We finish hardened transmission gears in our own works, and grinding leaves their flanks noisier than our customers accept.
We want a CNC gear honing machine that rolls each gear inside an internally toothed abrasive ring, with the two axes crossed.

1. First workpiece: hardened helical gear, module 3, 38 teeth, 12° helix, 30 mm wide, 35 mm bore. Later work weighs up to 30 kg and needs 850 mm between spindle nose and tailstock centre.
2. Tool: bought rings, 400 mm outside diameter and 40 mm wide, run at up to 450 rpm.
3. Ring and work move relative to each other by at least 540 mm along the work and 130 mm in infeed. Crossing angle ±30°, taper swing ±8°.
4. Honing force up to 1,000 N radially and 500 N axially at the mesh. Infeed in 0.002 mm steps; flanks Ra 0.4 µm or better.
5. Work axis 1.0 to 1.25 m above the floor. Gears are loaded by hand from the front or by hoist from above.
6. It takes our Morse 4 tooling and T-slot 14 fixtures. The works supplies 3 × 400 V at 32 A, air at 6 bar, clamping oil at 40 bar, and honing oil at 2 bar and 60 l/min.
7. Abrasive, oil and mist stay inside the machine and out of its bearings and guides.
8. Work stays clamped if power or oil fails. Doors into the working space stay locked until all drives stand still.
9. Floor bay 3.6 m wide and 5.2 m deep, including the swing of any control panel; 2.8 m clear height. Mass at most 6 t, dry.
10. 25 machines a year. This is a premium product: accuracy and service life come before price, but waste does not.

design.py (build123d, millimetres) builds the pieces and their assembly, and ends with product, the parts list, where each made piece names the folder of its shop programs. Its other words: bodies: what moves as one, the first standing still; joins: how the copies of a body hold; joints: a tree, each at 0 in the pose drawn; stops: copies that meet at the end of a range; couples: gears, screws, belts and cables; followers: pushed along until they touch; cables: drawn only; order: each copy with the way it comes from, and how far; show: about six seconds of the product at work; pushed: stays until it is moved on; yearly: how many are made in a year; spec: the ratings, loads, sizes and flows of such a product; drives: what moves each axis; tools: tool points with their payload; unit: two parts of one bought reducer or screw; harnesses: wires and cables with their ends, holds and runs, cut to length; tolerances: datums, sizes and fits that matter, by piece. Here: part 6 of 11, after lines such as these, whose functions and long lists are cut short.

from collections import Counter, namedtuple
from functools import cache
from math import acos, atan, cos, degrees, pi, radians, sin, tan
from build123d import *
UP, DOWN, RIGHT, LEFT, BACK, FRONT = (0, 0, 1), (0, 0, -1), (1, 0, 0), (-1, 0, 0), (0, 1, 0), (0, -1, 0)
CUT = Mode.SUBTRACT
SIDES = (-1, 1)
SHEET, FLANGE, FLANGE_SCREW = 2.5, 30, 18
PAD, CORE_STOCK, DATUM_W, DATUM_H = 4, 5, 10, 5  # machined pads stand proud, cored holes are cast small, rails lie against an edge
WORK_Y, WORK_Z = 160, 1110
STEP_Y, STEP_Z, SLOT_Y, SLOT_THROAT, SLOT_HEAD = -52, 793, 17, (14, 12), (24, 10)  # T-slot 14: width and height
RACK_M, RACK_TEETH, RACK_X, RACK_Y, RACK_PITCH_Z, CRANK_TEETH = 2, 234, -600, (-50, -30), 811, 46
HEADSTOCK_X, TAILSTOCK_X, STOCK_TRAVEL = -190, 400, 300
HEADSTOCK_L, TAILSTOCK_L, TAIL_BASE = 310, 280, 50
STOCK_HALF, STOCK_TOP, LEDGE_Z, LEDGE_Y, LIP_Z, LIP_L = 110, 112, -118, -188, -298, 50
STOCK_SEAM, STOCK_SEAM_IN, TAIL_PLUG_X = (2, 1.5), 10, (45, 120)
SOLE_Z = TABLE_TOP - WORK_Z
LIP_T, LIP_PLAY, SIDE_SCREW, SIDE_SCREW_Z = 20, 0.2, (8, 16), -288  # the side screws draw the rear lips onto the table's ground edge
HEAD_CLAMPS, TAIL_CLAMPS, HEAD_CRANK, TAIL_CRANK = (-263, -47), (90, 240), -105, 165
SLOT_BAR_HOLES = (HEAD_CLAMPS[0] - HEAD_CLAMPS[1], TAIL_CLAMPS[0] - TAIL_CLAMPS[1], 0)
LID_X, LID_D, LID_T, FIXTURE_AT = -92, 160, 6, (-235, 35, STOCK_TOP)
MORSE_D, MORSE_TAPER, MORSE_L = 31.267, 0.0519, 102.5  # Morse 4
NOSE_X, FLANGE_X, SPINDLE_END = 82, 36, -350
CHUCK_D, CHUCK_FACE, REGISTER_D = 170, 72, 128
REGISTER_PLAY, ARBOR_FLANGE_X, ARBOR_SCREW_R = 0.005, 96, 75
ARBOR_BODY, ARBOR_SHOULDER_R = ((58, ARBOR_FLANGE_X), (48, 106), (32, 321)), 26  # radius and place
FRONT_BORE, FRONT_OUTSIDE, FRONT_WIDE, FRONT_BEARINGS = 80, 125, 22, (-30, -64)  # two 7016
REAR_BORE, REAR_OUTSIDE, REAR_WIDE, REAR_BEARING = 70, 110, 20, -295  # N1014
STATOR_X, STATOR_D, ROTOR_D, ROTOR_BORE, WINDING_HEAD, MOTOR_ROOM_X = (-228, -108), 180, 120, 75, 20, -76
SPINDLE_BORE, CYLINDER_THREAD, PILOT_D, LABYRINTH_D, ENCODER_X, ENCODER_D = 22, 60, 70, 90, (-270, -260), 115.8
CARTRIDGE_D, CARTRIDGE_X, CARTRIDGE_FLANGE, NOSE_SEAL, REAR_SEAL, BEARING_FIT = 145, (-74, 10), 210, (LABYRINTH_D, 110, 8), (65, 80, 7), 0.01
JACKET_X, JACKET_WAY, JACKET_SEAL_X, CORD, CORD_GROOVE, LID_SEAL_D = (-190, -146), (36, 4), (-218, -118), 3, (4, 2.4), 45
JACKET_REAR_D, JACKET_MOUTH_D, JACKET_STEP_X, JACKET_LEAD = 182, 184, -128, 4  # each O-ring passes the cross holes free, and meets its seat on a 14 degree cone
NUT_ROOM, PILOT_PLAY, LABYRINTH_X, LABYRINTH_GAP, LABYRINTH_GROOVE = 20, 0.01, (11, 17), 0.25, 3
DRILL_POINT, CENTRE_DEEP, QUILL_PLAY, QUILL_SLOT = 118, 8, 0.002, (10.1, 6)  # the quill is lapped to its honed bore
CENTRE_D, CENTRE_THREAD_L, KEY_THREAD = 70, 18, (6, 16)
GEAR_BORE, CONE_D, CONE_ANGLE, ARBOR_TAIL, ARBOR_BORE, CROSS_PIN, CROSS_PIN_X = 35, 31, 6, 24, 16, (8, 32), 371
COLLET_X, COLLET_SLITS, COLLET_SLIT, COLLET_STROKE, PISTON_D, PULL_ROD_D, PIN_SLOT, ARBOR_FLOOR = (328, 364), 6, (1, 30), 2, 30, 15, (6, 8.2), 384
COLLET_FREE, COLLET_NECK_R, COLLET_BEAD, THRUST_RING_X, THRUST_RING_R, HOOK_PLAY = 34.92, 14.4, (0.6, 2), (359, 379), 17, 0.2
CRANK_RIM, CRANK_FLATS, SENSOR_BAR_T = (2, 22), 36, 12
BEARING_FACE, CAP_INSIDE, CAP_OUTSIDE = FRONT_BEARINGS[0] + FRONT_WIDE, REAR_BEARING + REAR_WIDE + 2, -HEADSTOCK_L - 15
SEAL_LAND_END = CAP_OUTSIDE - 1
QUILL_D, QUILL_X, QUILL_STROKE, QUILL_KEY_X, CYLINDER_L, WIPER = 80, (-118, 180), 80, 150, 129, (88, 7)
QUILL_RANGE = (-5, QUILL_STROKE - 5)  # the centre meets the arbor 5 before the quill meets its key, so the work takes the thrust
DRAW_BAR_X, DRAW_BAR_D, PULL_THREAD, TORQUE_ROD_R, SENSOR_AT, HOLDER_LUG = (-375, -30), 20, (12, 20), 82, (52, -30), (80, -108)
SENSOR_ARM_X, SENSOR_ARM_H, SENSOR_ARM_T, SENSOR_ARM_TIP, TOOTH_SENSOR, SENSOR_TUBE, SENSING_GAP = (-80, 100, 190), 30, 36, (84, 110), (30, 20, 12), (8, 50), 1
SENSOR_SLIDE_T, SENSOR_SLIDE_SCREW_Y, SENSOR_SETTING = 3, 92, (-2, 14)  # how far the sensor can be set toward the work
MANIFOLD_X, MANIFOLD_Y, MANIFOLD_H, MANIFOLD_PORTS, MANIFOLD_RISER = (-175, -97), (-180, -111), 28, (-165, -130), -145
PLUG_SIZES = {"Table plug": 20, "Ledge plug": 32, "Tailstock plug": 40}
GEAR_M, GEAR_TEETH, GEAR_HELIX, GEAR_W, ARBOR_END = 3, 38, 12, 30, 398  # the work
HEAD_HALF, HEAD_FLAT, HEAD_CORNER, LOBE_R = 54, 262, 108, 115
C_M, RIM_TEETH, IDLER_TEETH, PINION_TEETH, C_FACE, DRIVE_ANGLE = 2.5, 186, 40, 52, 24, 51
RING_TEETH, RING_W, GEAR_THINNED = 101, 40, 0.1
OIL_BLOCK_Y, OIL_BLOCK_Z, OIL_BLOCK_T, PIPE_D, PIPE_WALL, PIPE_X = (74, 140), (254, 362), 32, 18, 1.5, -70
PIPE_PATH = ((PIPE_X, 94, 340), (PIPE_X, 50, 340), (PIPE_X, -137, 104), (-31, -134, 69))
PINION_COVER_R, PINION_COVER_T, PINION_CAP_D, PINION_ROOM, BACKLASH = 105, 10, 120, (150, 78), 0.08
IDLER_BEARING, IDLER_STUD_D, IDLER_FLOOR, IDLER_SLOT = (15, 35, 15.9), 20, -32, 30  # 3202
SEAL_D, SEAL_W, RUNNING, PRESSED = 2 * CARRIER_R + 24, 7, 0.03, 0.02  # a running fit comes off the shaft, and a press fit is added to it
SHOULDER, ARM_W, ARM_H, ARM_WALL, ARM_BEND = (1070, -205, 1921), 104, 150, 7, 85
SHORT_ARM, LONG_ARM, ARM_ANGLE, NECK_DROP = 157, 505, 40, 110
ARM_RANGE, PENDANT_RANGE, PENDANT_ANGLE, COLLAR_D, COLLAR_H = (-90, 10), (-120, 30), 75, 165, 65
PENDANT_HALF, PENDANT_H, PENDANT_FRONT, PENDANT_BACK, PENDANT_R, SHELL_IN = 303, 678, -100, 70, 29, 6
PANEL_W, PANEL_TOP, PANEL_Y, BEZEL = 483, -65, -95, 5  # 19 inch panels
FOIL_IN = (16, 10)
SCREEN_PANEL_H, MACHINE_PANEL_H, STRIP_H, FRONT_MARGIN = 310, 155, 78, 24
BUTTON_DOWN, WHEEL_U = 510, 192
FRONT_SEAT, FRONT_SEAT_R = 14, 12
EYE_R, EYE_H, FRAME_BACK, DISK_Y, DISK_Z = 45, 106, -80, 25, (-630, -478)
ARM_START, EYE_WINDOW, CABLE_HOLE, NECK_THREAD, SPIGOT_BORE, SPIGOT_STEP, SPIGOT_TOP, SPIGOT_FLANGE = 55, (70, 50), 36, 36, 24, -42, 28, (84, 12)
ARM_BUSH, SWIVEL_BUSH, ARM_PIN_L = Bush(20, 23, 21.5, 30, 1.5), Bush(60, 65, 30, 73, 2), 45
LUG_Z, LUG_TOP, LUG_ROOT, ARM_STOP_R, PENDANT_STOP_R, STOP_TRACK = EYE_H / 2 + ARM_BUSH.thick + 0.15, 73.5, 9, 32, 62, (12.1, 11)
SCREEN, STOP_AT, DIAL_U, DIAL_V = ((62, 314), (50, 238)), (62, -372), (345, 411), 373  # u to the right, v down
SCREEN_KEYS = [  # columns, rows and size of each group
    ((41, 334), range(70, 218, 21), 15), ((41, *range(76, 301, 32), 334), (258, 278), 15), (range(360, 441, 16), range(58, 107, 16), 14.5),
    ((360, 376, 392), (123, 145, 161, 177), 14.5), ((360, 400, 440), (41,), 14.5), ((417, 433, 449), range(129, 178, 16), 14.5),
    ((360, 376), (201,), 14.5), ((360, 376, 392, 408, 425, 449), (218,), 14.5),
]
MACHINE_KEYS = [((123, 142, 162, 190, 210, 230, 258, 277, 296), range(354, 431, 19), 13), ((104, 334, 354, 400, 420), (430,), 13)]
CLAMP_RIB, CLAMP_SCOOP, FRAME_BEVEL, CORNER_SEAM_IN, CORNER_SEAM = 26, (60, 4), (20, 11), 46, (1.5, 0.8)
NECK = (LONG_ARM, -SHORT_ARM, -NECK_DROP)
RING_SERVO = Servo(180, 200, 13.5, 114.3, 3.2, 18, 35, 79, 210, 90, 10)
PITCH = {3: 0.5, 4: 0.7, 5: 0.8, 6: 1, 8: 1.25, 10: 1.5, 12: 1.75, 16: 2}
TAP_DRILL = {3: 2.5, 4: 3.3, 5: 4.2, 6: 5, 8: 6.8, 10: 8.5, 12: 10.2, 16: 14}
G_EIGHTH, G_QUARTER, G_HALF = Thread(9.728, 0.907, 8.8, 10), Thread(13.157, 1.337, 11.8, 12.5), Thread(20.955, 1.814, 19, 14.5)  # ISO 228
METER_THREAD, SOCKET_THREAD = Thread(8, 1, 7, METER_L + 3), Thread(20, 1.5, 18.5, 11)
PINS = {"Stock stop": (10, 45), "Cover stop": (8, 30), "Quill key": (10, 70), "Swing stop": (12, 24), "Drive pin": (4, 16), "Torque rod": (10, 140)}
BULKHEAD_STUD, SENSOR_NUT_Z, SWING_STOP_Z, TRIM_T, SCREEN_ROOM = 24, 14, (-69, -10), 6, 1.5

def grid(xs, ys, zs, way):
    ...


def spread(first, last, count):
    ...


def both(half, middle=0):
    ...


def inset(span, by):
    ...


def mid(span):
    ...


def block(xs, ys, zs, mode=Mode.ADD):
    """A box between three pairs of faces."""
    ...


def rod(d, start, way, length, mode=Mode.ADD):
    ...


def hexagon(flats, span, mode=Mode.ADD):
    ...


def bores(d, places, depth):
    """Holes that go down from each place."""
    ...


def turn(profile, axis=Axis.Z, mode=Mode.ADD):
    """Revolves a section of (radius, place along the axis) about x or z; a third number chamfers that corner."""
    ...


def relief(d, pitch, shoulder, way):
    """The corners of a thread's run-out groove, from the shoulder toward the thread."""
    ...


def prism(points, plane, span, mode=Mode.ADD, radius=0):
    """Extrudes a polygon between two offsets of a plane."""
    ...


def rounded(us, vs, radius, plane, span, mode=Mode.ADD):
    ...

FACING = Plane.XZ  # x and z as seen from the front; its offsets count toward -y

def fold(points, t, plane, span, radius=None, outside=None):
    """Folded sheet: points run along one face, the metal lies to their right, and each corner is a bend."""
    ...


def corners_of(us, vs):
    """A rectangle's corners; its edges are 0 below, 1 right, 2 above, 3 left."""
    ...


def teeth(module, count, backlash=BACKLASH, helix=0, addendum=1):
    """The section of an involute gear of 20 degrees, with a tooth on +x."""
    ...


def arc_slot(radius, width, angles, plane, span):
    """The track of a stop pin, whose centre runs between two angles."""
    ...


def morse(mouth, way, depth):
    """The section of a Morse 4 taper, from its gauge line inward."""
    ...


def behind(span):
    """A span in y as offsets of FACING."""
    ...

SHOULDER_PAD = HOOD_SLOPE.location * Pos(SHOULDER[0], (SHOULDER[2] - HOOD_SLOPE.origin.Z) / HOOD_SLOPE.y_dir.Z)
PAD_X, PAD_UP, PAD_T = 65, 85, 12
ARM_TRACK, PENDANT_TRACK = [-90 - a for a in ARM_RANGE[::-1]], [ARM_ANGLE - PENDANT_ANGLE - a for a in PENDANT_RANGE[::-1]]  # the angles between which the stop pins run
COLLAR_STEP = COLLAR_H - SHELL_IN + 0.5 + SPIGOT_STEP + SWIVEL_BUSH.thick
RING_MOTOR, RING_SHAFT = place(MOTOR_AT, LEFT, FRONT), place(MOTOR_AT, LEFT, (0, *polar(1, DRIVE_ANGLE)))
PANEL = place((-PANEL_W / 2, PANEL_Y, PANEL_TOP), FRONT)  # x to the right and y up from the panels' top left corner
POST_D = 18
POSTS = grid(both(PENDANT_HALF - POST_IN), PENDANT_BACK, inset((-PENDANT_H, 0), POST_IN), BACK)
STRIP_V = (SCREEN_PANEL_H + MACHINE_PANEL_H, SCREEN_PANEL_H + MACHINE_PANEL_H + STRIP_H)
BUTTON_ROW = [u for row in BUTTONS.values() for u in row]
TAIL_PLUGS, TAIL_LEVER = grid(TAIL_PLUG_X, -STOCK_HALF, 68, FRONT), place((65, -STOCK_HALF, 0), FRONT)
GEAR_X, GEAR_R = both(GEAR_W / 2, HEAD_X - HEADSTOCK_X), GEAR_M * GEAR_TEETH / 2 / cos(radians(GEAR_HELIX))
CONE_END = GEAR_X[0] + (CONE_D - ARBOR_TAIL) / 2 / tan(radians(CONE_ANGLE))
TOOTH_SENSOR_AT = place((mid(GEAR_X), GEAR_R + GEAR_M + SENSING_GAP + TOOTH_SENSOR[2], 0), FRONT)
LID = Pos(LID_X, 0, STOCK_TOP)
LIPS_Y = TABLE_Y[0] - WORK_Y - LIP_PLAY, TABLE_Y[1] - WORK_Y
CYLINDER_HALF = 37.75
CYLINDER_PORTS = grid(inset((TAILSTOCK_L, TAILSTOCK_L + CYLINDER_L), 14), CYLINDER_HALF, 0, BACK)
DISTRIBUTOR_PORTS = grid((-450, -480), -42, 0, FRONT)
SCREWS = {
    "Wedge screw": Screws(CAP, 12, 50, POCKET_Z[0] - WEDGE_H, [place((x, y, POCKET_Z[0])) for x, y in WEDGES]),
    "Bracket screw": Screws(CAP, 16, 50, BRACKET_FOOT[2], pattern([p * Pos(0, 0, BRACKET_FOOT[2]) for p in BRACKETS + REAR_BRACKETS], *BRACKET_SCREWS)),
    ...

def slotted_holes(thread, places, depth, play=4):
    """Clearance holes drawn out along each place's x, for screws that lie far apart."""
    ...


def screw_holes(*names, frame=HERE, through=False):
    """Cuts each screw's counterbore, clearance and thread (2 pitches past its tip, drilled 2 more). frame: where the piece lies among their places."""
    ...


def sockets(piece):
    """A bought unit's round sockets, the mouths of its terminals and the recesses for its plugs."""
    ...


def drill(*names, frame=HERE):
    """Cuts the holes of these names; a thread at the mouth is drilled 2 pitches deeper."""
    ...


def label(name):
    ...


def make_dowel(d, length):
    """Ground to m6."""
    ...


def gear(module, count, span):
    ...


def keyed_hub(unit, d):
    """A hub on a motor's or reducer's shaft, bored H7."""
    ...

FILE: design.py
def make_idler_sleeve():
    with BuildPart() as sleeve:
        turn([(r, z, 0.5) for r, z in corners_of((IDLER_BEARING[0] / 2, (IDLER_STUD_D + PRESSED) / 2), (IDLER_FLOOR, -C_FACE / 2))])
    return sleeve.part


def make_ring_pinion():
    """It lies in the motor's frame."""
    with BuildPart() as pinion:
        gear(C_M, PINION_TEETH, both(C_FACE / 2, HEAD_HALF))
        keyed_hub(RING_SERVO, 56)
    return pinion.part


def make_pinion_cover():
    """It lies in the motor's frame."""
    face, r = 2 * HEAD_HALF, PINION_CAP_D / 2
    with BuildPart() as cover:
        turn([(r - 6, face - PINION_COVER_T), (PINION_COVER_R, face - PINION_COVER_T, 0.5), (PINION_COVER_R, face + 2, 1), (r, face + 2, 0.5), (r, face - 4), (r - 6, face - 4)])
        screw_holes("Pinion cover screw", frame=RING_MOTOR)
    return cover.part


def make_pinion_cap():
    face, r = 2 * HEAD_HALF, PINION_CAP_D / 2 + 0.04
    with BuildPart() as cap:
        turn([(0, face - 4), (r, face - 4, 0.8), (r, face + 2), (0, face + 2)])
    return cap.part


def make_oil_block():
    with BuildPart() as oil_block:
        rounded(OIL_BLOCK_Y, OIL_BLOCK_Z, 5, Plane.YZ, (-HEAD_HALF - OIL_BLOCK_T, -HEAD_HALF))
        drill("Oil pipe seat", "Oil way", "Oil inlet")
        screw_holes("Oil block screw")
    return oil_block.part


def make_oil_pipe():
    with BuildPart() as pipe:
        with BuildLine() as way:
            FilletPolyline(*PIPE_PATH, radius=2 * PIPE_D)
        with BuildSketch(Plane(PIPE_PATH[0], z_dir=FRONT)):
            Circle(PIPE_D / 2)
            Circle(PIPE_D / 2 - PIPE_WALL, mode=CUT)
        sweep(path=way.wire())
    return pipe.part


def make_head_label():
    return label("Head label")


# ---------------------------------------------------------------- headstock and tailstock

def stock_casting(body, base):
    """A square barrel on a cored base, with a ledge for its clamp screws and lips that hold the table's edges."""
    (front, rear), (wide, deep) = LIPS_Y, STOCK_SEAM
    with BuildPart() as casting:
        block(body, both(STOCK_HALF), (LEDGE_Z, STOCK_TOP))
        block(base, (LEDGE_Y, rear + LIP_T), (SOLE_Z, LEDGE_Z))
        chamfer([e for e in casting.edges().filter_by(Axis.X) if e.center().Z > STOCK_TOP - 1], 3)
        for xs in ((base[0], base[0] + LIP_L), (base[1] - LIP_L, base[1])):
            block(xs, (LEDGE_Y, front), (LIP_Z, SOLE_Z))
            block(xs, (rear, rear + LIP_T), (LIP_Z, SOLE_Z))
        block(base, both(wide / 2, LEDGE_Y + STOCK_SEAM_IN), (LEDGE_Z - deep, LEDGE_Z), CUT)  # the seams along the ledge, and above it
        block(base, (-STOCK_HALF, deep - STOCK_HALF), both(wide / 2, LEDGE_Z + STOCK_SEAM_IN), CUT)
        rounded(inset(base, 28), (-STOCK_HALF, rear - 15), 15, Plane.XY, (SOLE_Z, LEDGE_Z - 10), CUT)
    return casting.part


def ledge_plugs(clamps):
    return grid(clamps, SLOT_Y - WORK_Y, LEDGE_Z, UP)


def spindle_bores():
    """The headstock's bores, from the front and from the back: diameter, mouth, way and depth.."""
    return [(CARTRIDGE_D, 0, LEFT, -MOTOR_ROOM_X), (STATOR_D - 6, -HEADSTOCK_L, RIGHT, HEADSTOCK_L + MOTOR_ROOM_X), (JACKET_MOUTH_D, -HEADSTOCK_L, RIGHT, HEADSTOCK_L + STATOR_X[0] - JACKET_LEAD)]


def jacket_seat():
    """The stator's stepped seat, as radius and place, with a lead-in before each step.."""
    steps = ((JACKET_MOUTH_D, JACKET_REAR_D, STATOR_X[0]), (JACKET_REAR_D, STATOR_D, JACKET_STEP_X))
    return [corner for wide, narrow, x in steps for corner in ((wide / 2, x - JACKET_LEAD), (narrow / 2, x))] + [(STATOR_D / 2, STATOR_X[1])]


def headstock_casting():
    with BuildPart() as housing:
        add(stock_casting((-HEADSTOCK_L, 0), (-HEADSTOCK_L, 0)))
        rod(CARTRIDGE_D - 2 * CORE_STOCK, (0, 0, 0), LEFT, HEADSTOCK_L, CUT)
        rod(STATOR_D - 6 - 2 * CORE_STOCK, (MOTOR_ROOM_X - CORE_STOCK, 0, 0), LEFT, HEADSTOCK_L, CUT)
    return housing.part


def make_headstock():
    with BuildPart() as housing:
        add(headstock_casting())
        for d, x, way, depth in spindle_bores():
            rod(d, (x, 0, 0), way, depth, CUT)
        turn([(0, STATOR_X[0] - JACKET_LEAD), *jacket_seat(), (0, STATOR_X[1])], Axis.X, CUT)
        bores(PLUG_SIZES["Ledge plug"], ledge_plugs(HEAD_CLAMPS), 3)
        screw_holes("Headstock clamp screw", "Nose cap screw", "Rear cap screw", "Lid screw", "Manifold screw", "Sensor bar screw", "Sensor arm screw", "Sensor clip screw")
        drill("Head crank", "Head side screw", "Ledge hole", "Lead way", "Spindle socket", "Jacket port", "Motor drain", "Headstock eye", "Stock label rivet")
    return housing.part


def make_slot_bar():
    """A nut for both clamp screws of either stock, for a T-slot 14."""
    lips, span = SLOT_THROAT[1], inset((SLOT_BAR_HOLES[0], 0), -20)
    with BuildPart() as bar:
        block(span, both(11), (-lips - 8, -lips))
        block(span, both(SLOT_THROAT[0] / 2 - 0.15), (-lips, -4))
        bores(12, grid(SLOT_BAR_HOLES, 0, 0, UP), lips + 8)
    return bar.part


def make_crank_pinion():
    """A spanner on its hexagon winds the stock along the rack."""
    with BuildPart() as pinion:
        gear(RACK_M, CRANK_TEETH, CRANK_RIM)
        rod(CRANK_FLATS, (0, 0, 0.1), UP, CRANK_RIM[0])
        hexagon(CRANK_FLATS, (CRANK_RIM[1], 39.9))
        Hole(8)
    return pinion.part


def make_shoulder_screw():
    """ISO 7379, 16 x 40, M12."""
    with BuildPart() as screw:
        turn([(0, -18), (6, -18), (6, 0), (7.98, 0), (7.98, 40), (12, 40), (12, 51), (0, 51)])
        with BuildSketch(Plane.XY.offset(51)):
            RegularPolygon(4, 6, major_radius=False)
        extrude(amount=-6, mode=CUT)
    return screw.part


def make_spindle():
    """A Morse 4 socket and a flange at the nose; behind them the seats for bearings, rotor and clamp cylinder, each but the rotor's with its thread."""
    front, rear, nuts = FRONT_BEARINGS[1], REAR_BEARING, NUT_ROOM
    nose = [(PILOT_D / 2 - PILOT_PLAY, NOSE_X, 1), (PILOT_D / 2 - PILOT_PLAY, FLANGE_X), (65, FLANGE_X, 1), (65, 23, 1), (LABYRINTH_D / 2, 23), (LABYRINTH_D / 2, BEARING_FACE, 0.5)]
    seats = [(FRONT_BORE / 2, BEARING_FACE), (FRONT_BORE / 2, front + 1), *relief(FRONT_BORE, 2, front + 1, -1), (FRONT_BORE / 2, front - nuts, 1.5),
             (ROTOR_BORE / 2 + 0.9, front - nuts), (ROTOR_BORE / 2 + 0.9, STATOR_X[1]), (ROTOR_BORE / 2, STATOR_X[1]), (ROTOR_BORE / 2, ENCODER_X[1], 0.5),
             (REAR_BORE / 2, ENCODER_X[1]), (REAR_BORE / 2, rear + 1), *relief(REAR_BORE, 2, rear + 1, -1), (REAR_BORE / 2, rear - nuts, 1.5),
             (REAR_SEAL[0] / 2, rear - nuts), (REAR_SEAL[0] / 2, SEAL_LAND_END, 0.5), *relief(CYLINDER_THREAD, 2, SEAL_LAND_END, -1), (CYLINDER_THREAD / 2, SPINDLE_END, 1.5)]
    taper = morse(NOSE_X, -1, MORSE_L + 5)
    with BuildPart() as spindle:
        turn([*nose, *seats, (SPINDLE_BORE / 2, SPINDLE_END), (SPINDLE_BORE / 2, taper[1][1]), *taper[::-1]], Axis.X)
        screw_holes("Chuck flange screw", through=True)
    return spindle.part


def bearing_spacer(bore, outside):
    """The two are ground as a pair to set the front bearings' preload."""
    with BuildPart() as spacer:
        turn([(r, z, 0.5) for r, z in corners_of((bore / 2, outside / 2), (0, FRONT_BEARINGS[0] - FRONT_BEARINGS[1] - FRONT_WIDE))])
    return spacer.part


def make_inner_spacer():
    return bearing_spacer(FRONT_BORE + 0.1, FRONT_BORE + 16)


def make_outer_spacer():
    return bearing_spacer(FRONT_OUTSIDE - 15, FRONT_OUTSIDE - 0.1)


def make_bearing_cartridge():
    """It holds the front bearings, and is wider than rotor and encoder: the balanced shaft goes in and comes out as one unit."""
    (end, face), r, shoulder = CARTRIDGE_X, (CARTRIDGE_D - BEARING_FIT) / 2, FRONT_OUTSIDE / 2 - 6.5
    with BuildPart() as cartridge:
        turn([(FRONT_OUTSIDE / 2, face, 1), (CARTRIDGE_FLANGE / 2, face, 0.5), (CARTRIDGE_FLANGE / 2, 0, 0.5), (r, 0), (r, end, 1.5), (shoulder, end, 0.5), (shoulder, FRONT_BEARINGS[1]), (FRONT_OUTSIDE / 2, FRONT_BEARINGS[1])], Axis.X)
        screw_holes("Nose cap screw")
    return cartridge.part


def make_stator():
    """The core of the built-in motor in its cooling jacket, with a potted winding head at each end.

    Chilled oil runs round one channel to the front, crosses the land there, and comes back round the other.
    """
    (low, high), bore, r, rear = STATOR_X, ROTOR_D / 2 + 0.5, STATOR_D / 2 + PRESSED, JACKET_REAR_D / 2 + PRESSED
    head = lambda end, way: [(r - 6, end), (r - 6, end + way * WINDING_HEAD, 4), (bore + 4, end + way * WINDING_HEAD, 4), (bore + 4, end)]
    with BuildPart() as stator:
        turn([(rear, JACKET_X[1]), (r, JACKET_X[1]), (r, high, 1), *head(high, 1), (bore, high), (bore, low), *head(low, -1)[::-1], (rear, low, 1)], Axis.X)
        for ds, xs, (wide, deep) in (((STATOR_D, STATOR_D), JACKET_X, JACKET_WAY), ((JACKET_REAR_D, STATOR_D), JACKET_SEAL_X, CORD_GROOVE)):
            for d, x in zip(ds, xs):
                turn(corners_of((d / 2 - deep, rear), both(wide / 2, x)), Axis.X, CUT)
        block(JACKET_X, (-rear - 1, JACKET_WAY[1] - 0.5 - r), both(30), CUT)
    return stator.part


def make_cord_ring(d):
    """An O-ring, by the diameter of its cord's middle."""
    with BuildPart() as ring:
        Torus(d / 2, CORD / 2)
    return ring.part


def make_encoder_ring():
    """Its hub is clamped between the spindle's shoulder and the rear bearing."""
    (low, high), bore, hub = ENCODER_X, (REAR_BORE - BEARING_FIT) / 2, REAR_BEARING + REAR_WIDE
    with BuildPart() as ring:
        turn([(bore, hub), (bore + 6, hub), (bore + 6, low), (ENCODER_D / 2, low), (ENCODER_D / 2, high), (bore, high)], Axis.X)
    return ring.part


def make_scanning_head():
    """It reads the teeth of the encoder ring."""
    with BuildPart() as head:
        block((CAP_INSIDE, CAP_INSIDE + 16), (ENCODER_D / 2 + 0.2, ENCODER_D / 2 + 19), both(19))
        screw_holes("Scanning head screw")
    return head.part


def make_motor_socket(d):
    """A flanged socket on an M20 stud."""
    with BuildPart() as socket:
        turn([(0, -9), (SOCKET_THREAD.d / 2, -9, 0.8), (SOCKET_THREAD.d / 2, 0), (d / 2, 0), (d / 2, 22), (0, 22)])
        hexagon(25, (0, 5))
    return socket.part


def make_nose_cap():
    """It clamps the outer rings and holds the shaft seal; the two grooves ahead of the seal drain to the underside."""
    bore, spigot, face = LABYRINTH_D / 2 + LABYRINTH_GAP, FRONT_OUTSIDE / 2 - RUNNING, CARTRIDGE_X[1]
    seat, floor = NOSE_SEAL[1] / 2, BEARING_FACE + 2 + NOSE_SEAL[2]
    grooves = [corner for x in LABYRINTH_X for corner in corners_of((bore, bore + LABYRINTH_GROOVE), (x, x + LABYRINTH_GROOVE))]
    with BuildPart() as cap:
        turn([(bore, 22), (95, 22, 1), (95, face, 0.5), (spigot, face), (spigot, BEARING_FACE, 1), (seat, BEARING_FACE, 0.5), (seat, floor), (bore, floor), *grooves], Axis.X)
        screw_holes("Nose cap screw")
        drill("Labyrinth drain")
    return cap.part


def make_rear_cap():
    """It holds the rear bearing against a shoulder, and the shaft seal."""
    face, spigot, seat, shoulder = -HEADSTOCK_L, JACKET_MOUTH_D / 2 - RUNNING, REAR_SEAL[1] / 2, REAR_OUTSIDE / 2 - 4
    bore, floor, wall = REAR_BORE / 2 + 1, CAP_OUTSIDE + REAR_SEAL[2], REAR_BEARING - NUT_ROOM
    with BuildPart() as cap:
        turn([(bore, floor), (seat, floor), (seat, CAP_OUTSIDE, 0.5), (108, CAP_OUTSIDE, 1), (108, face, 0.5), (spigot, face), (spigot, CAP_INSIDE, 1), (REAR_OUTSIDE / 2, CAP_INSIDE, 1),
              (REAR_OUTSIDE / 2, REAR_BEARING), (shoulder, REAR_BEARING), (shoulder, wall), (bore, wall)], Axis.X)
        drill("Torque rod")
        screw_holes("Rear cap screw", "Scanning head screw")
    return cap.part


def make_chuck_flange():
    """Arbors and chucks centre on its register, and are screwed to the face round it."""
    with BuildPart() as flange:
        turn([(PILOT_D / 2, FLANGE_X, 1), (CHUCK_D / 2, FLANGE_X, 1), (CHUCK_D / 2, CHUCK_FACE, 1), (REGISTER_D / 2, CHUCK_FACE), (REGISTER_D / 2, NOSE_X, 1), (PILOT_D / 2, NOSE_X, 0.5)], Axis.X)
        drill("Balancing hole")
        screw_holes("Chuck flange screw", "Arbor screw")
    return flange.part


def make_clamp_cylinder():
    """It turns with the spindle, and its lock valves keep the pull if the oil fails."""
    floor, bore = DRAW_BAR_X[0] - 15, PISTON_D / 2 + 0.05
    with BuildPart() as cylinder:
        turn([(30, SPINDLE_END + 22), (65, SPINDLE_END + 22), (65, -420), (20, -420), (20, -495), (0, -495), (0, floor), (bore, floor), (bore, SPINDLE_END), (30, SPINDLE_END)], Axis.X)
    return cylinder.part


def make_clamp_piston():
    """Its rod takes the draw bar, and meets the spindle's end when the work is free."""
    face, floor = SPINDLE_END - COLLET_STROKE, DRAW_BAR_X[0] - 4
    with BuildPart() as piston:
        turn([(8, face), (PISTON_D / 2, face), (PISTON_D / 2, floor - 8), (0, floor - 8), (0, floor), (8, floor)], Axis.X)
    return piston.part


def make_distributor():
    """It feeds oil to the turning cylinder, and its switch tells that the work is clamped."""
    with BuildPart() as distributor:
        turn([(20.05, -420.2), (42, -420.2), (42, -500), (0, -500), (0, -495.2), (20.05, -495.2)], Axis.X)
        block((-450, -425), both(14), (-TORQUE_ROD_R - 14, -38))
        rod(10, (-425, 0, -TORQUE_ROD_R), LEFT, 20.5, CUT)
        block((-495, -435), (-42, -30), both(13))
        bores(G_QUARTER.d, DISTRIBUTOR_PORTS, G_QUARTER.deep)
        sockets("Distributor")
    return distributor.part


def make_draw_bar():
    """M16 into the clamp piston, and tapped M12 for the arbor's pull rod."""
    (low, high), r, shoulder, (d, long) = DRAW_BAR_X, DRAW_BAR_D / 2, SPINDLE_END - COLLET_STROKE, PULL_THREAD
    thread, core = high - long - 4, TAP_DRILL[d] / 2
    with BuildPart() as bar:
        turn([(0, low), (8, low, 1.5), *relief(16, 2, shoulder, -1)[::-1], (r, shoulder), (r, high, 0.5), (d / 2, high), (d / 2, thread), (core, thread), (core, thread - 5), (0, thread - 5)], Axis.X)
    return bar.part


def make_pull_rod():
    """It runs through the arbor, and its cross pin draws the collet."""
    (d, long), shoulder, r = PULL_THREAD, DRAW_BAR_X[1], PULL_ROD_D / 2
    with BuildPart() as pull_rod:
        turn([(0, shoulder - long), (d / 2, shoulder - long, 1.2), *relief(d, PITCH[d], shoulder, -1)[::-1], (r, shoulder), (r, THRUST_RING_X[1], 1), (0, THRUST_RING_X[1])], Axis.X)
        drill("Cross pin")
    return pull_rod.part


def make_arbor():
    """A flange, a stout body up to the work's shoulder, a cone for the collet, a slot for its pin and a centre hole to DIN 332.

    With its screws out and the collet released, two jacking screws break it free; turning it then unscrews the pull rod from the draw bar.
    """
    register, back, shoulder = (REGISTER_D + REGISTER_PLAY) / 2, NOSE_X + 1, GEAR_X[0]
    cone = lambda r: (r, ARBOR_END - CENTRE_DEEP + r / tan(radians(30)))
    with BuildPart() as arbor:
        turn([(ARBOR_BORE / 2, back), (register, back), (register, CHUCK_FACE, 1), (CHUCK_D / 2, CHUCK_FACE, 1), (CHUCK_D / 2, ARBOR_FLANGE_X, 1), *ARBOR_BODY, (ARBOR_SHOULDER_R, shoulder), (CONE_D / 2, shoulder), (ARBOR_TAIL / 2, CONE_END),
              (ARBOR_TAIL / 2, ARBOR_END, 1), cone(CENTRE_DEEP * tan(radians(30))), cone(2), (2, ARBOR_FLOOR + (ARBOR_BORE / 2 - 2) / tan(radians(DRILL_POINT / 2))), (ARBOR_BORE / 2, ARBOR_FLOOR)], Axis.X)
        with BuildSketch(Plane((CROSS_PIN_X, 0, 0))):
            SlotCenterToCenter(*PIN_SLOT)
        extrude(amount=ARBOR_TAIL, both=True, mode=CUT)
        screw_holes("Arbor screw")
        drill("Jacking thread")
    return arbor.part


def make_collet(size=GEAR_BORE):
    """A sleeve slit in turn from both ends, so that it opens evenly along the bore.

    It is drawn as it grips, and made at COLLET_FREE, to which it springs back when it is drawn off the cone.
    """
    (low, high), (bead, bead_l), (wide, deep), shoulder = COLLET_X, COLLET_BEAD, COLLET_SLIT, THRUST_RING_X[0]
    mouth, throat = collet_cone(size)
    with BuildPart() as collet:
        turn([mouth, (size / 2, low, 0.3), (size / 2, GEAR_X[1]), (THRUST_RING_R, shoulder), (COLLET_NECK_R, shoulder), (COLLET_NECK_R, high - bead_l), (COLLET_NECK_R + bead, high - bead_l),
              (COLLET_NECK_R + bead, high, bead), (throat[0], high, 0.3), throat], Axis.X)
        for end, way, start in ((low, 1, 0), (high, -1, 180 / COLLET_SLITS)):
            with BuildSketch(Plane.YZ.offset(end)):
                with PolarLocations(ARBOR_TAIL / 2 + 3, COLLET_SLITS, start):
                    Rectangle(10, wide)
            extrude(amount=way * deep, mode=CUT)
    return collet.part


def collet_cone(size):
    """Both ends of the cone in a collet that stands at this size."""
    return [((CONE_D + size - GEAR_BORE) / 2 - (x - GEAR_X[0]) * tan(radians(CONE_ANGLE)), x) for x in (COLLET_X[0], GEAR_X[1] + 1)]


def make_thrust_ring():
    """The cross pin drives it: its face pushes all the collet's segments up the cone, and its lip, sprung over their bead, draws them off.."""
    (low, high), (bead, bead_l), bore = THRUST_RING_X, COLLET_BEAD, ARBOR_TAIL / 2 + RUNNING
    lip, hook, floor = COLLET_NECK_R + HOOK_PLAY, COLLET_X[1] - bead_l - HOOK_PLAY, COLLET_X[1] + HOOK_PLAY
    with BuildPart() as ring:
        turn([(lip, low, 0.3), (THRUST_RING_R, low), (THRUST_RING_R, high, 1.5), (bore, high, 0.3), (bore, floor), (lip + bead, floor), (lip + bead, hook), (lip, hook)], Axis.X)
        drill("Thrust ring eye")
    return ring.part


def make_work_gear():
    """Left-hand helix."""
    twist = -degrees(GEAR_W * tan(radians(GEAR_HELIX)) / GEAR_R)
    section = Pos(0, 0, -GEAR_W / 2) * Rot(0, 0, -twist / 2) * teeth(GEAR_M, GEAR_TEETH, GEAR_THINNED, GEAR_HELIX)
    with BuildPart() as work:
        add(Solid.extrude_linear_with_rotation(section, (0, 0, 0), (0, 0, GEAR_W), twist))
        Hole(GEAR_BORE / 2)
    return work.part


def make_lid():
    with BuildPart() as lid:
        turn([(0, 0), (LID_D / 2, 0), (LID_D / 2, LID_T, 1), (0, LID_T)])
        turn(corners_of(both(CORD_GROOVE[0] / 2, LID_SEAL_D / 2), (0, CORD_GROOVE[1])), mode=CUT)
        screw_holes("Lid screw", frame=LID)
    return lid.part


def make_stock_label():
    return label("Stock label")


def make_manifold():
    """Two G1/4 passages for the clamping oil."""
    with BuildPart() as manifold:
        block(MANIFOLD_X, MANIFOLD_Y, (LEDGE_Z, LEDGE_Z + MANIFOLD_H))
        drill("Manifold inlet", "Manifold riser")
        screw_holes("Manifold screw")
    return manifold.part


def make_sensor_bar():
    with BuildPart() as bar:
        prism([(-115, SOLE_Z + 10), (0, SOLE_Z + 10), (0, -135), (-80, -135), (-80, -84), (-115, -84)], Plane.YZ, (0, SENSOR_BAR_T), radius=4)
        screw_holes("Sensor bar screw", "Sensor holder screw", through=True)
        screw_holes("Bar edge screw")
    return bar.part


def make_sensor_holder():
    """A cradle for loading. The gap sensor for chucked work is parked in it; work on the arbor is read by the tooth sensor."""
    floor = SOLE_Z + 5
    with BuildPart() as holder:
        block((12, 20), (-115, 0), (floor, floor + 40))
        block((20, 34), (-115, 0), (floor, floor + 16))
        prism([(20, -115), (40, -115), (52, -100), (69, -100), (69, -119), (91, -119), (91, -100), (128, -92), (128, 0), (20, 0)], Plane.XY, (floor, floor + 16), radius=8.5)
        rod(8, (*HOLDER_LUG, floor), UP, 16, CUT)
        prism([(80, -88), (108, -76), (118, 0), (80, 0)], Plane.XY, (floor + 16, floor + 26))
        rod(12, (*SENSOR_AT, floor), UP, 16, CUT)
        screw_holes("Sensor holder screw")
    return holder.part


def make_gap_sensor():
    """M12 x 1, inductive, with its lock nut."""
    with BuildPart() as sensor:
        turn([(0, 0), (6, 0), (6, 55), (4, 57), (4, 70), (0, 70)])
        hexagon(17, (SENSOR_NUT_Z, SENSOR_NUT_Z + 4))
    return sensor.part


def make_sensor_arm():
    """A solid bar, deepest at the headstock. It belongs to the arbor, and holds the tooth sensor across the ring from the mesh."""
    (start, knee, ankle), (near, far), end, back = SENSOR_ARM_X, SENSOR_ARM_TIP, mid(GEAR_X) + TOOTH_SENSOR[0] / 2, STOCK_HALF + SENSOR_ARM_T
    with BuildPart() as arm:
        with BuildSketch() as plan:
            Polygon((start, STOCK_HALF), (knee, STOCK_HALF), (ankle, near), (end, near), (end, far), (ankle + 10, far), (knee + 10, back), (start, back), align=None)
            fillet(plan.vertices().filter_by_position(Axis.X, knee - 1, end - 1), 20)
        extrude(amount=SENSOR_ARM_H / 2, both=True)
        screw_holes("Sensor arm screw", "Sensor slide screw", "Arm clip screw")
    return arm.part


def make_sensor_slide():
    """An angle on the arm's tip."""
    (x, y, _), (long, high, _), top, (back, forward) = TOOTH_SENSOR_AT.position, TOOTH_SENSOR, SENSOR_ARM_H / 2 + SENSOR_SLIDE_T, SENSOR_SETTING
    with BuildPart() as angle:
        fold([(y, -high / 2), (y, top), (SENSOR_SLIDE_SCREW_Y + forward + 7, top)], SENSOR_SLIDE_T, Plane.YZ, both(long / 2, x))
        slotted_holes(5, [p * Pos(0, mid(SENSOR_SETTING)) * Rot(0, 0, 90) for p in SCREWS["Sensor slide screw"].places], SENSOR_SLIDE_T, forward - back)
        screw_holes("Tooth sensor screw")
    return angle.part


def make_tooth_sensor():
    """One turn of the work past its face finds the middle of every gap."""
    long, high, thick = TOOTH_SENSOR
    with BuildPart() as sensor:
        rounded(both(long / 2), both(high / 2), 2, Plane.XY, (0, thick))
        rod(SENSOR_TUBE[0], (-long / 2, 0, thick / 2), LEFT, SENSOR_TUBE[1])  # it takes the lead out of the ring
        screw_holes("Tooth sensor screw", frame=TOOTH_SENSOR_AT)
    return sensor.part


def make_spare_chuck():
    """A diaphragm chuck, stood on its stem."""
    with BuildPart() as chuck:
        turn([(0, 0), (62, 0), (62, 12), (50, 16), (50, 108), (86, 135), (86, 156), (60, 156), (60, 168), (14, 168), (14, 205), (9, 220), (0, 220)])
        with Locations((0, 0, 152)):
            with PolarLocations(82, 6):
                Box(28, 22, 26)
    return chuck.part


def quill_bores():
    """From the tailstock's nose: diameter and depth.."""
    return (18, TAILSTOCK_L), (QUILL_D, QUILL_X[1] + QUILL_STROKE + 2), WIPER

def tailstock_casting():
    with BuildPart() as housing:
        add(stock_casting((0, TAILSTOCK_L), (TAIL_BASE, TAILSTOCK_L)))
        room = (TAIL_BASE + 45, TAILSTOCK_L - 28)  # cored round the barrel
        rounded(both(STOCK_HALF - 25), (LEDGE_Z + 20, STOCK_TOP - 25), 15, Plane.YZ, room, CUT)
        block(room, (40 - STOCK_HALF, 40), (LEDGE_Z - 20, LEDGE_Z + 30), CUT)
        rod(QUILL_D + 36, (room[0], 0, 0), RIGHT, room[1] - room[0])
        block(room, both(18), (0, STOCK_TOP))
        rod(QUILL_D - 2 * CORE_STOCK, (0, 0, 0), RIGHT, quill_bores()[1][1] - CORE_STOCK, CUT)
        block((0, TAILSTOCK_L), (-STOCK_HALF, 12 - STOCK_HALF), (24, 36), CUT)
        wide, deep = STOCK_SEAM
        block((TAIL_BASE, TAIL_BASE + deep), both(wide / 2, LEDGE_Y + STOCK_SEAM_IN), (LIP_Z, LEDGE_Z), CUT)
        block((0, TAILSTOCK_L), both(wide / 2, 3 * STOCK_SEAM_IN - STOCK_HALF), (STOCK_TOP - deep, STOCK_TOP), CUT)
    return housing.part


def make_tailstock():
    with BuildPart() as housing:
        add(tailstock_casting())
        for d, depth in quill_bores():
            rod(d, (0, 0, 0), RIGHT, depth, CUT)
        bores(PLUG_SIZES["Tailstock plug"], TAIL_PLUGS, 4)
        bores(PLUG_SIZES["Ledge plug"], ledge_plugs(TAIL_CLAMPS), 3)
        screw_holes("Tailstock clamp screw", "Cylinder screw")
        drill("Tail crank", "Tail side screw", "Tail hole", "Quill key", "Quill clamp", "Quill nipple", "Quill vent", "Tailstock eye")
    return housing.part


def make_quill():
    """A Morse 4 socket at the nose, M16 for the piston rod, and a slot whose ends stop it on the key."""
    (nose, end), r, core = QUILL_X, QUILL_D / 2 - QUILL_PLAY, TAP_DRILL[16] / 2
    taper = morse(nose, 1, MORSE_L + 5)
    with BuildPart() as quill:
        turn([(0, taper[1][1]), *taper[::-1], (r, nose, 1), (r, end, 1), (8, end), (8, end - 26), (core, end - 26), (core, end - 31), (0, end - 31)], Axis.X)
        with BuildSketch(Plane((QUILL_KEY_X - mid(QUILL_RANGE), 0, QUILL_D / 2))):
            SlotCenterToCenter(QUILL_STROKE, QUILL_SLOT[0])
        extrude(amount=-QUILL_SLOT[1], mode=CUT)
    return quill.part


def make_quill_key():
    """A dowel to ISO 8735, which a puller draws by its thread."""
    (d, length), (thread, deep) = PINS["Quill key"], KEY_THREAD
    with BuildPart() as key:
        add(make_dowel(d, length))
        bores(thread, [Pos(0, 0, length)], deep)
    return key.part


def make_live_centre():
    """Morse 4. The nut on its threaded body, run against the quill's face, draws it out of the socket."""
    nose, r = QUILL_X[0], CENTRE_D / 2
    taper = morse(nose, 1, MORSE_L)
    with BuildPart() as centre:
        turn([(0, taper[1][1]), *taper[::-1], (MORSE_D / 2, nose - 4), (r, nose - 4), (r, nose - 4 - CENTRE_THREAD_L), (30, nose - 4 - CENTRE_THREAD_L), (30, nose - 52), (12.55, nose - 52), (12.55, nose - 12), (0, nose - 12)], Axis.X)
    return centre.part


def make_centre_point():
    """60 degrees."""
    tip = HEADSTOCK_X + ARBOR_END - CENTRE_DEEP - TAILSTOCK_X + 0.02
    with BuildPart() as point:
        turn([(0, tip), (12.5, tip + 12.5 / tan(radians(30))), (12.5, QUILL_X[0] - 12.05), (0, QUILL_X[0] - 12.05)], Axis.X)
    return point.part


def make_quill_cylinder():
    """Compact, 63 x 80."""
    with BuildPart() as cylinder:
        rounded(both(CYLINDER_HALF), both(CYLINDER_HALF), 6, Plane.YZ, (TAILSTOCK_L, TAILSTOCK_L + CYLINDER_L))
        rod(16.1, (TAILSTOCK_L, 0, 0), RIGHT, CYLINDER_L - 9, CUT)
        bores(G_EIGHTH.d, CYLINDER_PORTS, G_EIGHTH.deep)
        screw_holes("Cylinder screw")
    return cylinder.part


def make_piston_rod():
    with BuildPart() as piston_rod:
        rod(16, (QUILL_X[1] - 20, 0, 0), RIGHT, TAILSTOCK_L + CYLINDER_L - 9 - QUILL_RANGE[1] - QUILL_X[1] + 20)
    return piston_rod.part


def make_clamping_lever():
    """M10; its hub stands on z = 2."""
    with BuildPart() as lever:
        turn([(0, QUILL_D / 2 - STOCK_HALF + 0.5), (5, QUILL_D / 2 - STOCK_HALF + 0.5), (5, 2), (10, 2), (12, 14), (12, 36), (0, 38)])
        prism([(-6, 22), (6, 22), (7, 36), (-80, 58), (-82, 49)], Plane.YZ, both(7))
    return lever.part


# ---------------------------------------------------------------- pendant and arm

def make_shoulder_bracket():
    """A pad on the hood with two lugs for the arm's pins; its origin lies between them."""
    pad = Plane(Pos(SHOULDER).inverse() * SHOULDER_PAD)
    with BuildPart() as bracket:
        for side in SIDES:
            block(both(EYE_R), (0, 150), (side * LUG_Z, side * LUG_TOP))
            rod(2 * EYE_R, (0, 0, side * LUG_Z), (0, 0, side), LUG_TOP - LUG_Z)
        split(bisect_by=pad, keep=Keep.TOP)
        prism(corners_of(both(PAD_X), both(PAD_UP)), pad, (0, PAD_T))
        split(bisect_by=Plane.XY.offset(-LUG_TOP), keep=Keep.TOP)
        split(bisect_by=Plane.XY.offset(LUG_TOP), keep=Keep.BOTTOM)
        fillet([e for e in bracket.edges().filter_by(Axis.X) if abs(e.length - 2 * EYE_R) < 0.01], LUG_ROOT)
        bores(CABLE_HOLE, [pad.location * Pos(0, 0, PAD_T)], PAD_T)
        Hole(ARM_BUSH.bore / 2)
        drill("Arm stop")
        screw_holes("Shoulder screw", frame=Pos(SHOULDER))
    return bracket.part


def make_bush(bush):
    """A flanged plain bearing, with its flange under z = 0."""
    inner, outer, flange = bush.bore / 2 + 0.04, bush.outside / 2 + 0.04, bush.flange / 2
    with BuildPart() as liner:
        turn([(inner, -bush.thick, 0.5), (flange, -bush.thick), (flange, 0), (outer, 0), (outer, bush.length - bush.thick, 0.8), (inner, bush.length - bush.thick)])
    return liner.part


def arm_station(s):
    """The arm's section at s along its middle, counted from the start of the bend; y is up."""
    turned = min(max(s / ARM_BEND, 0), pi / 2)
    way = Vector(sin(turned), -cos(turned))
    origin = Vector(ARM_BEND * (1 - cos(turned)), ARM_BEND * (1 - sin(turned)) - SHORT_ARM) + way * (s - turned * ARM_BEND)
    return Plane(origin, x_dir=Vector(UP).cross(way), z_dir=way)


def arm_run(wall, start, end, mode):
    with BuildLine() as way:
        FilletPolyline((0, -start), (0, -SHORT_ARM), (end, -SHORT_ARM), radius=ARM_BEND)
    with BuildSketch(Plane((0, -start, 0), x_dir=RIGHT, z_dir=FRONT)) as section:
        RectangleRounded(ARM_W - 2 * wall, ARM_H - 2 * wall, 12 - wall)
    sweep(section.sketch, way.wire(), mode=mode)


def arm_casting():
    """Hollow, with a forked eye at one end and a neck for the pendant at the other; the cables run through it."""
    (x, y, low), top, r = NECK, ARM_H / 2, 64
    elbow = lambda w: [(x - r - 20, w - top), (x - r + w, low + 12 + 3 * w), (x + r - w, low + 12 + 3 * w), (x + r - w, -10 - w / 2), (x - 18 - w / 2, top - w), (x - r - 20, top - w)]
    with BuildPart() as arm:
        arm_run(0, ARM_START, x - r - 20, Mode.ADD)
        prism([(-EYE_R, 0), (-ARM_W / 2, -ARM_START), (ARM_W / 2, -ARM_START), (EYE_R, 0)], Plane.XY, both(EYE_H / 2))
        Cylinder(EYE_R, EYE_H)
        prism(elbow(0), FACING, behind(both(ARM_W / 2, y)))
        rod(COLLAR_D, NECK, UP, 17)
        arm_run(ARM_WALL, ARM_START + ARM_WALL, x - r - 20, CUT)
        prism(elbow(ARM_WALL), FACING, behind(both(ARM_W / 2 - ARM_WALL, y)), CUT)
        block(both(EYE_WINDOW[0] / 2), (-ARM_START - ARM_WALL, 0), both(EYE_WINDOW[1] / 2), CUT)
        block(both(EYE_R + 5), (-10, EYE_R), both(EYE_WINDOW[1] / 2), CUT)
    return arm.part


def make_arm():
    with BuildPart() as arm:
        add(arm_casting())
        rod(NECK_THREAD, NECK, UP, 12 + 3 * ARM_WALL, CUT)  # M36 x 2
        rod(ARM_BUSH.outside, (0, 0, -EYE_H / 2), UP, EYE_H, CUT)
        arc_slot(ARM_STOP_R, STOP_TRACK[0], ARM_TRACK, Plane.XY, (-EYE_H / 2, STOP_TRACK[1] - EYE_H / 2))
        drill("Pendant stop", "Arm fixture")
    return arm.part


def boot(first, last, ribs):
    """A pleated pad laced round the arm."""
    with BuildPart() as pad:
        for k, s in enumerate(spread(first, last, 2 * ribs + 1)):
            with BuildSketch(arm_station(s)):
                RectangleRounded(ARM_W + (40 if k % 2 else 22), ARM_H + (32 if k % 2 else 20), 22)
        loft(ruled=True)
        arm_run(0, 40, LONG_ARM, CUT)
    return pad.part


def make_elbow_boot():
    return boot(-8, ARM_BEND * pi / 2 - 12, 7)


def make_long_boot():
    return boot(ARM_BEND * pi / 2 + 5, ARM_BEND * pi / 2 + 315, 15)


def make_swivel_spigot():
    """It hangs from the arm's neck."""
    bore, journal, (flange, thick) = SPIGOT_BORE / 2, SWIVEL_BUSH.bore / 2 - RUNNING, SPIGOT_FLANGE
    with BuildPart() as spigot:
        turn([(bore, SPIGOT_STEP - thick, 2), (flange / 2, SPIGOT_STEP - thick, 0.5), (flange / 2, SPIGOT_STEP), (journal, SPIGOT_STEP), (journal, 0, 0.5),
              *relief(NECK_THREAD, 2, 0, 1), (NECK_THREAD / 2, SPIGOT_TOP, 1.5), (bore, SPIGOT_TOP, 2)])
        drill("Spanner hole")
    return spigot.part


def make_collar():
    low, top, r, bore, room = -SHELL_IN, COLLAR_H - SHELL_IN, COLLAR_D / 2, SWIVEL_BUSH.outside / 2, SPIGOT_FLANGE[0] / 2 + 1
    with BuildPart() as collar:
        turn([(room, low), (62, low), (62, low + 9), (r - 8, low + 9), (r - 2, low + 15), (r - 2, top - 14), (r, top - 12), (r, top), (bore, top), (bore, COLLAR_STEP, 0.5), (room, COLLAR_STEP)])
        arc_slot(PENDANT_STOP_R, STOP_TRACK[0], PENDANT_TRACK, Plane.XY, (top - STOP_TRACK[1], top))
        screw_holes("Collar screw")
    return collar.part


def pendant_outline(by, span, mode=Mode.ADD):
    rounded(both(PENDANT_HALF - by), inset((-PENDANT_H, 0), by), PENDANT_R - by, FACING, behind(span), mode)


def panel_field(by, radius, span):
    low = PANEL_TOP - SCREEN_PANEL_H - MACHINE_PANEL_H - STRIP_H
    rounded(both(PANEL_W / 2 + by), inset((low, PANEL_TOP), -by), radius, FACING, behind(span), CUT)


def frame_casting():
    (across, down), (wide, deep) = FRAME_BEVEL, CORNER_SEAM
    seam = [(0, PENDANT_FRONT), (0, PENDANT_FRONT + down + deep), (across, PENDANT_FRONT + deep), (CORNER_SEAM_IN, PENDANT_FRONT + deep), (CORNER_SEAM_IN, PENDANT_FRONT)]  # from the edge inward
    with BuildPart() as frame:
        pendant_outline(0, (PENDANT_FRONT, FRAME_BACK))
        chamfer(frame.faces().sort_by(Axis.Y)[0].edges(), across, down, reference=frame.faces().sort_by(Axis.Y)[0])
        panel_field(FRONT_MARGIN, 4, (PENDANT_FRONT, FRAME_BACK))
        for side in SIDES:  # the seams beside each corner
            for z in inset((-PENDANT_H, 0), CORNER_SEAM_IN):
                prism([(side * (PENDANT_HALF - u), y) for u, y in seam], Plane.XY, both(wide / 2, z), CUT)
            for x in both(PENDANT_HALF - CORNER_SEAM_IN):
                prism([(y, side * (PENDANT_H / 2 - u) - PENDANT_H / 2) for u, y in seam], Plane.YZ, both(wide / 2, x), CUT)
    return frame.part


def make_pendant_frame():
    with BuildPart() as frame:
        add(frame_casting())
        panel_field(FRONT_MARGIN + FRONT_SEAT, FRONT_SEAT_R, (PANEL_Y + BEZEL, FRAME_BACK))
        screw_holes("Front plate screw")
    return frame.part


def make_pendant_shell():
    with BuildPart() as shell:
        pendant_outline(SHELL_IN, (FRAME_BACK, PENDANT_BACK))
        pendant_outline(SHELL_IN + SHEET, (FRAME_BACK, PENDANT_BACK), CUT)
        rod(60, (0, 0, 0), DOWN, 10, CUT)
        block(both(0.25), (FRAME_BACK, PENDANT_BACK), (-PENDANT_H, 20 - PENDANT_H), CUT)  # the seam
        block((-PENDANT_HALF, 20 - PENDANT_HALF), both(14, DISK_Y), inset(DISK_Z, 27), CUT)
        screw_holes("Collar screw", "Disk drive screw", "Bar clamp screw")
    return shell.part


def make_pendant_trim():
    with BuildPart() as trim:
        pendant_outline(-1.5, (0, TRIM_T))
        pendant_outline(SHELL_IN, (0, TRIM_T), CUT)
    return trim.part


def make_pendant_post():
    with BuildPart() as post:
        rod(POST_D, (0, 0, 0), DOWN, 30)
        screw_holes("Pendant back screw", frame=POSTS[0])
    return post.part


def make_pendant_back():
    with BuildPart() as back:
        pendant_outline(0, (PENDANT_BACK, PENDANT_BACK + 4))
        screw_holes("Pendant back screw")
    return back.part


def on_panel(us, vs, zs, mode=Mode.ADD, radius=0):
    """A box on the panels: u to the right and v down from their top left corner."""
    rounded(us, (-vs[0], -vs[1]), radius, Plane.XY, zs, mode)


def panel_bodies(play):
    """Behind the two bezels, as u and v."""
    us = inset((0, PANEL_W), 20 - play)
    return (us, inset((0, SCREEN_PANEL_H), 15 - play)), (us, inset((SCREEN_PANEL_H, STRIP_V[0]), 18 - play))


def button_holes(zs):
    bores(22.3, [Pos(u, -BUTTON_DOWN, zs[1]) for u in BUTTON_ROW], zs[1] - zs[0])
    bores(46, [Pos(WHEEL_U, 5 - BUTTON_DOWN, zs[1])], zs[1] - zs[0])


def make_front_plate():
    """It lies in the panels' frame, as all that it carries does."""
    zs, edge = (-BEZEL - 3, -BEZEL), FRONT_MARGIN + FRONT_SEAT - 0.5
    with BuildPart() as plate:
        on_panel(inset((0, PANEL_W), -edge), inset((0, STRIP_V[1]), -edge), zs, radius=FRONT_SEAT_R)
        for us, vs in panel_bodies(1):
            on_panel(us, vs, zs, CUT, 2)
        button_holes(zs)
        screw_holes("Front plate screw", "Screen panel screw", "Machine panel screw", "Wheel screw", frame=PANEL)
    return plate.part


def key_mat(groups, us, vs):
    """Keys on one backing; each group lists its columns, its rows and its keys' size."""
    with BuildPart() as mat:
        with BuildSketch(Plane.XY.offset(-3.5)):
            for columns, rows, size in groups:
                with Locations(*[(u, -v) for u in columns for v in rows]):
                    Rectangle(size, size)
        extrude(amount=4.3)
        on_panel(us, vs, (-4.5, -3.5))
    return mat.part


@cache
def make_screen_keys():
    return key_mat(SCREEN_KEYS, inset((0, PANEL_W), 22), inset((0, SCREEN_PANEL_H), 18))


@cache
def make_machine_keys():
    return key_mat(MACHINE_KEYS, inset((0, PANEL_W), 22), inset((SCREEN_PANEL_H, STRIP_V[0]), 20))


def make_screen():
    with BuildPart() as screen:
        on_panel(*[inset(span, SCREEN_ROOM) for span in SCREEN], (-3, -2))
    return screen.part


def make_screen_panel():
    with BuildPart() as panel:
        on_panel((0, PANEL_W), (0, SCREEN_PANEL_H - 0.3), (-BEZEL, 0), radius=3)
        on_panel(*panel_bodies(0)[0], (-55, -BEZEL))
        on_panel(*SCREEN, (-3, 0), CUT)
        add(make_screen_keys(), mode=CUT)
        on_panel(both(33, 394), both(9, 267), (0, 2), radius=6)  # mouse
        rod(26, (394, -267, 0), UP, 4)
        on_panel(both(6, 450), both(15, 269), (-3, 0), CUT)  # socket
        bores(3, grid((58, 82), -24, 0, UP), 0.6)  # pilot lamps
        for u in inset((0, PANEL_W), FOIL_IN[0]):  # the seams round the key foil, and the caps beside it
            on_panel(both(0.5, u), (0, SCREEN_PANEL_H - FOIL_IN[1]), (-0.6, 0), CUT)
        on_panel(inset((0, PANEL_W), FOIL_IN[0]), both(0.5, SCREEN_PANEL_H - FOIL_IN[1]), (-0.6, 0), CUT)
        bores(8, grid(inset((0, PANEL_W), FOIL_IN[0] / 2), inset((-SCREEN_PANEL_H, 0), 40), 0, UP), 0.6)
        bores(4, [PANEL.inverse() * p * Pos(0, 0, -3) for p in SCREWS["Screen panel screw"].places], 4.5)
        sockets("Screen panel")
    return panel.part


def make_machine_panel():
    with BuildPart() as panel:
        on_panel((0, PANEL_W), (SCREEN_PANEL_H + 0.3, STRIP_V[0] - 0.3), (-BEZEL, 0), radius=3)
        on_panel(*panel_bodies(0)[1], (-50, -BEZEL))
        add(make_machine_keys(), mode=CUT)
        for u, d in ((52, 18), (77, 18), (449, 22)):  # two blanks and the key switch
            rod(d, (u, -428, 0), UP, 4)
        on_panel(both(1, 449), both(5, 428), (0, 4), CUT)
        bores(5.98, [Pos(u, -DIAL_V) for u in DIAL_U], 3)
        bores(21.98, [Pos(STOP_AT)], 3)
        with BuildSketch():  # the dials' ticks
            with Locations(*[(u, -DIAL_V) for u in DIAL_U]):
                with PolarLocations(23, 13, -45, 292.5):
                    Rectangle(5, 0.8)
        extrude(amount=-0.3, mode=CUT)
        screw_holes("Machine panel screw", frame=PANEL)
        sockets("Machine panel")
    return panel.part
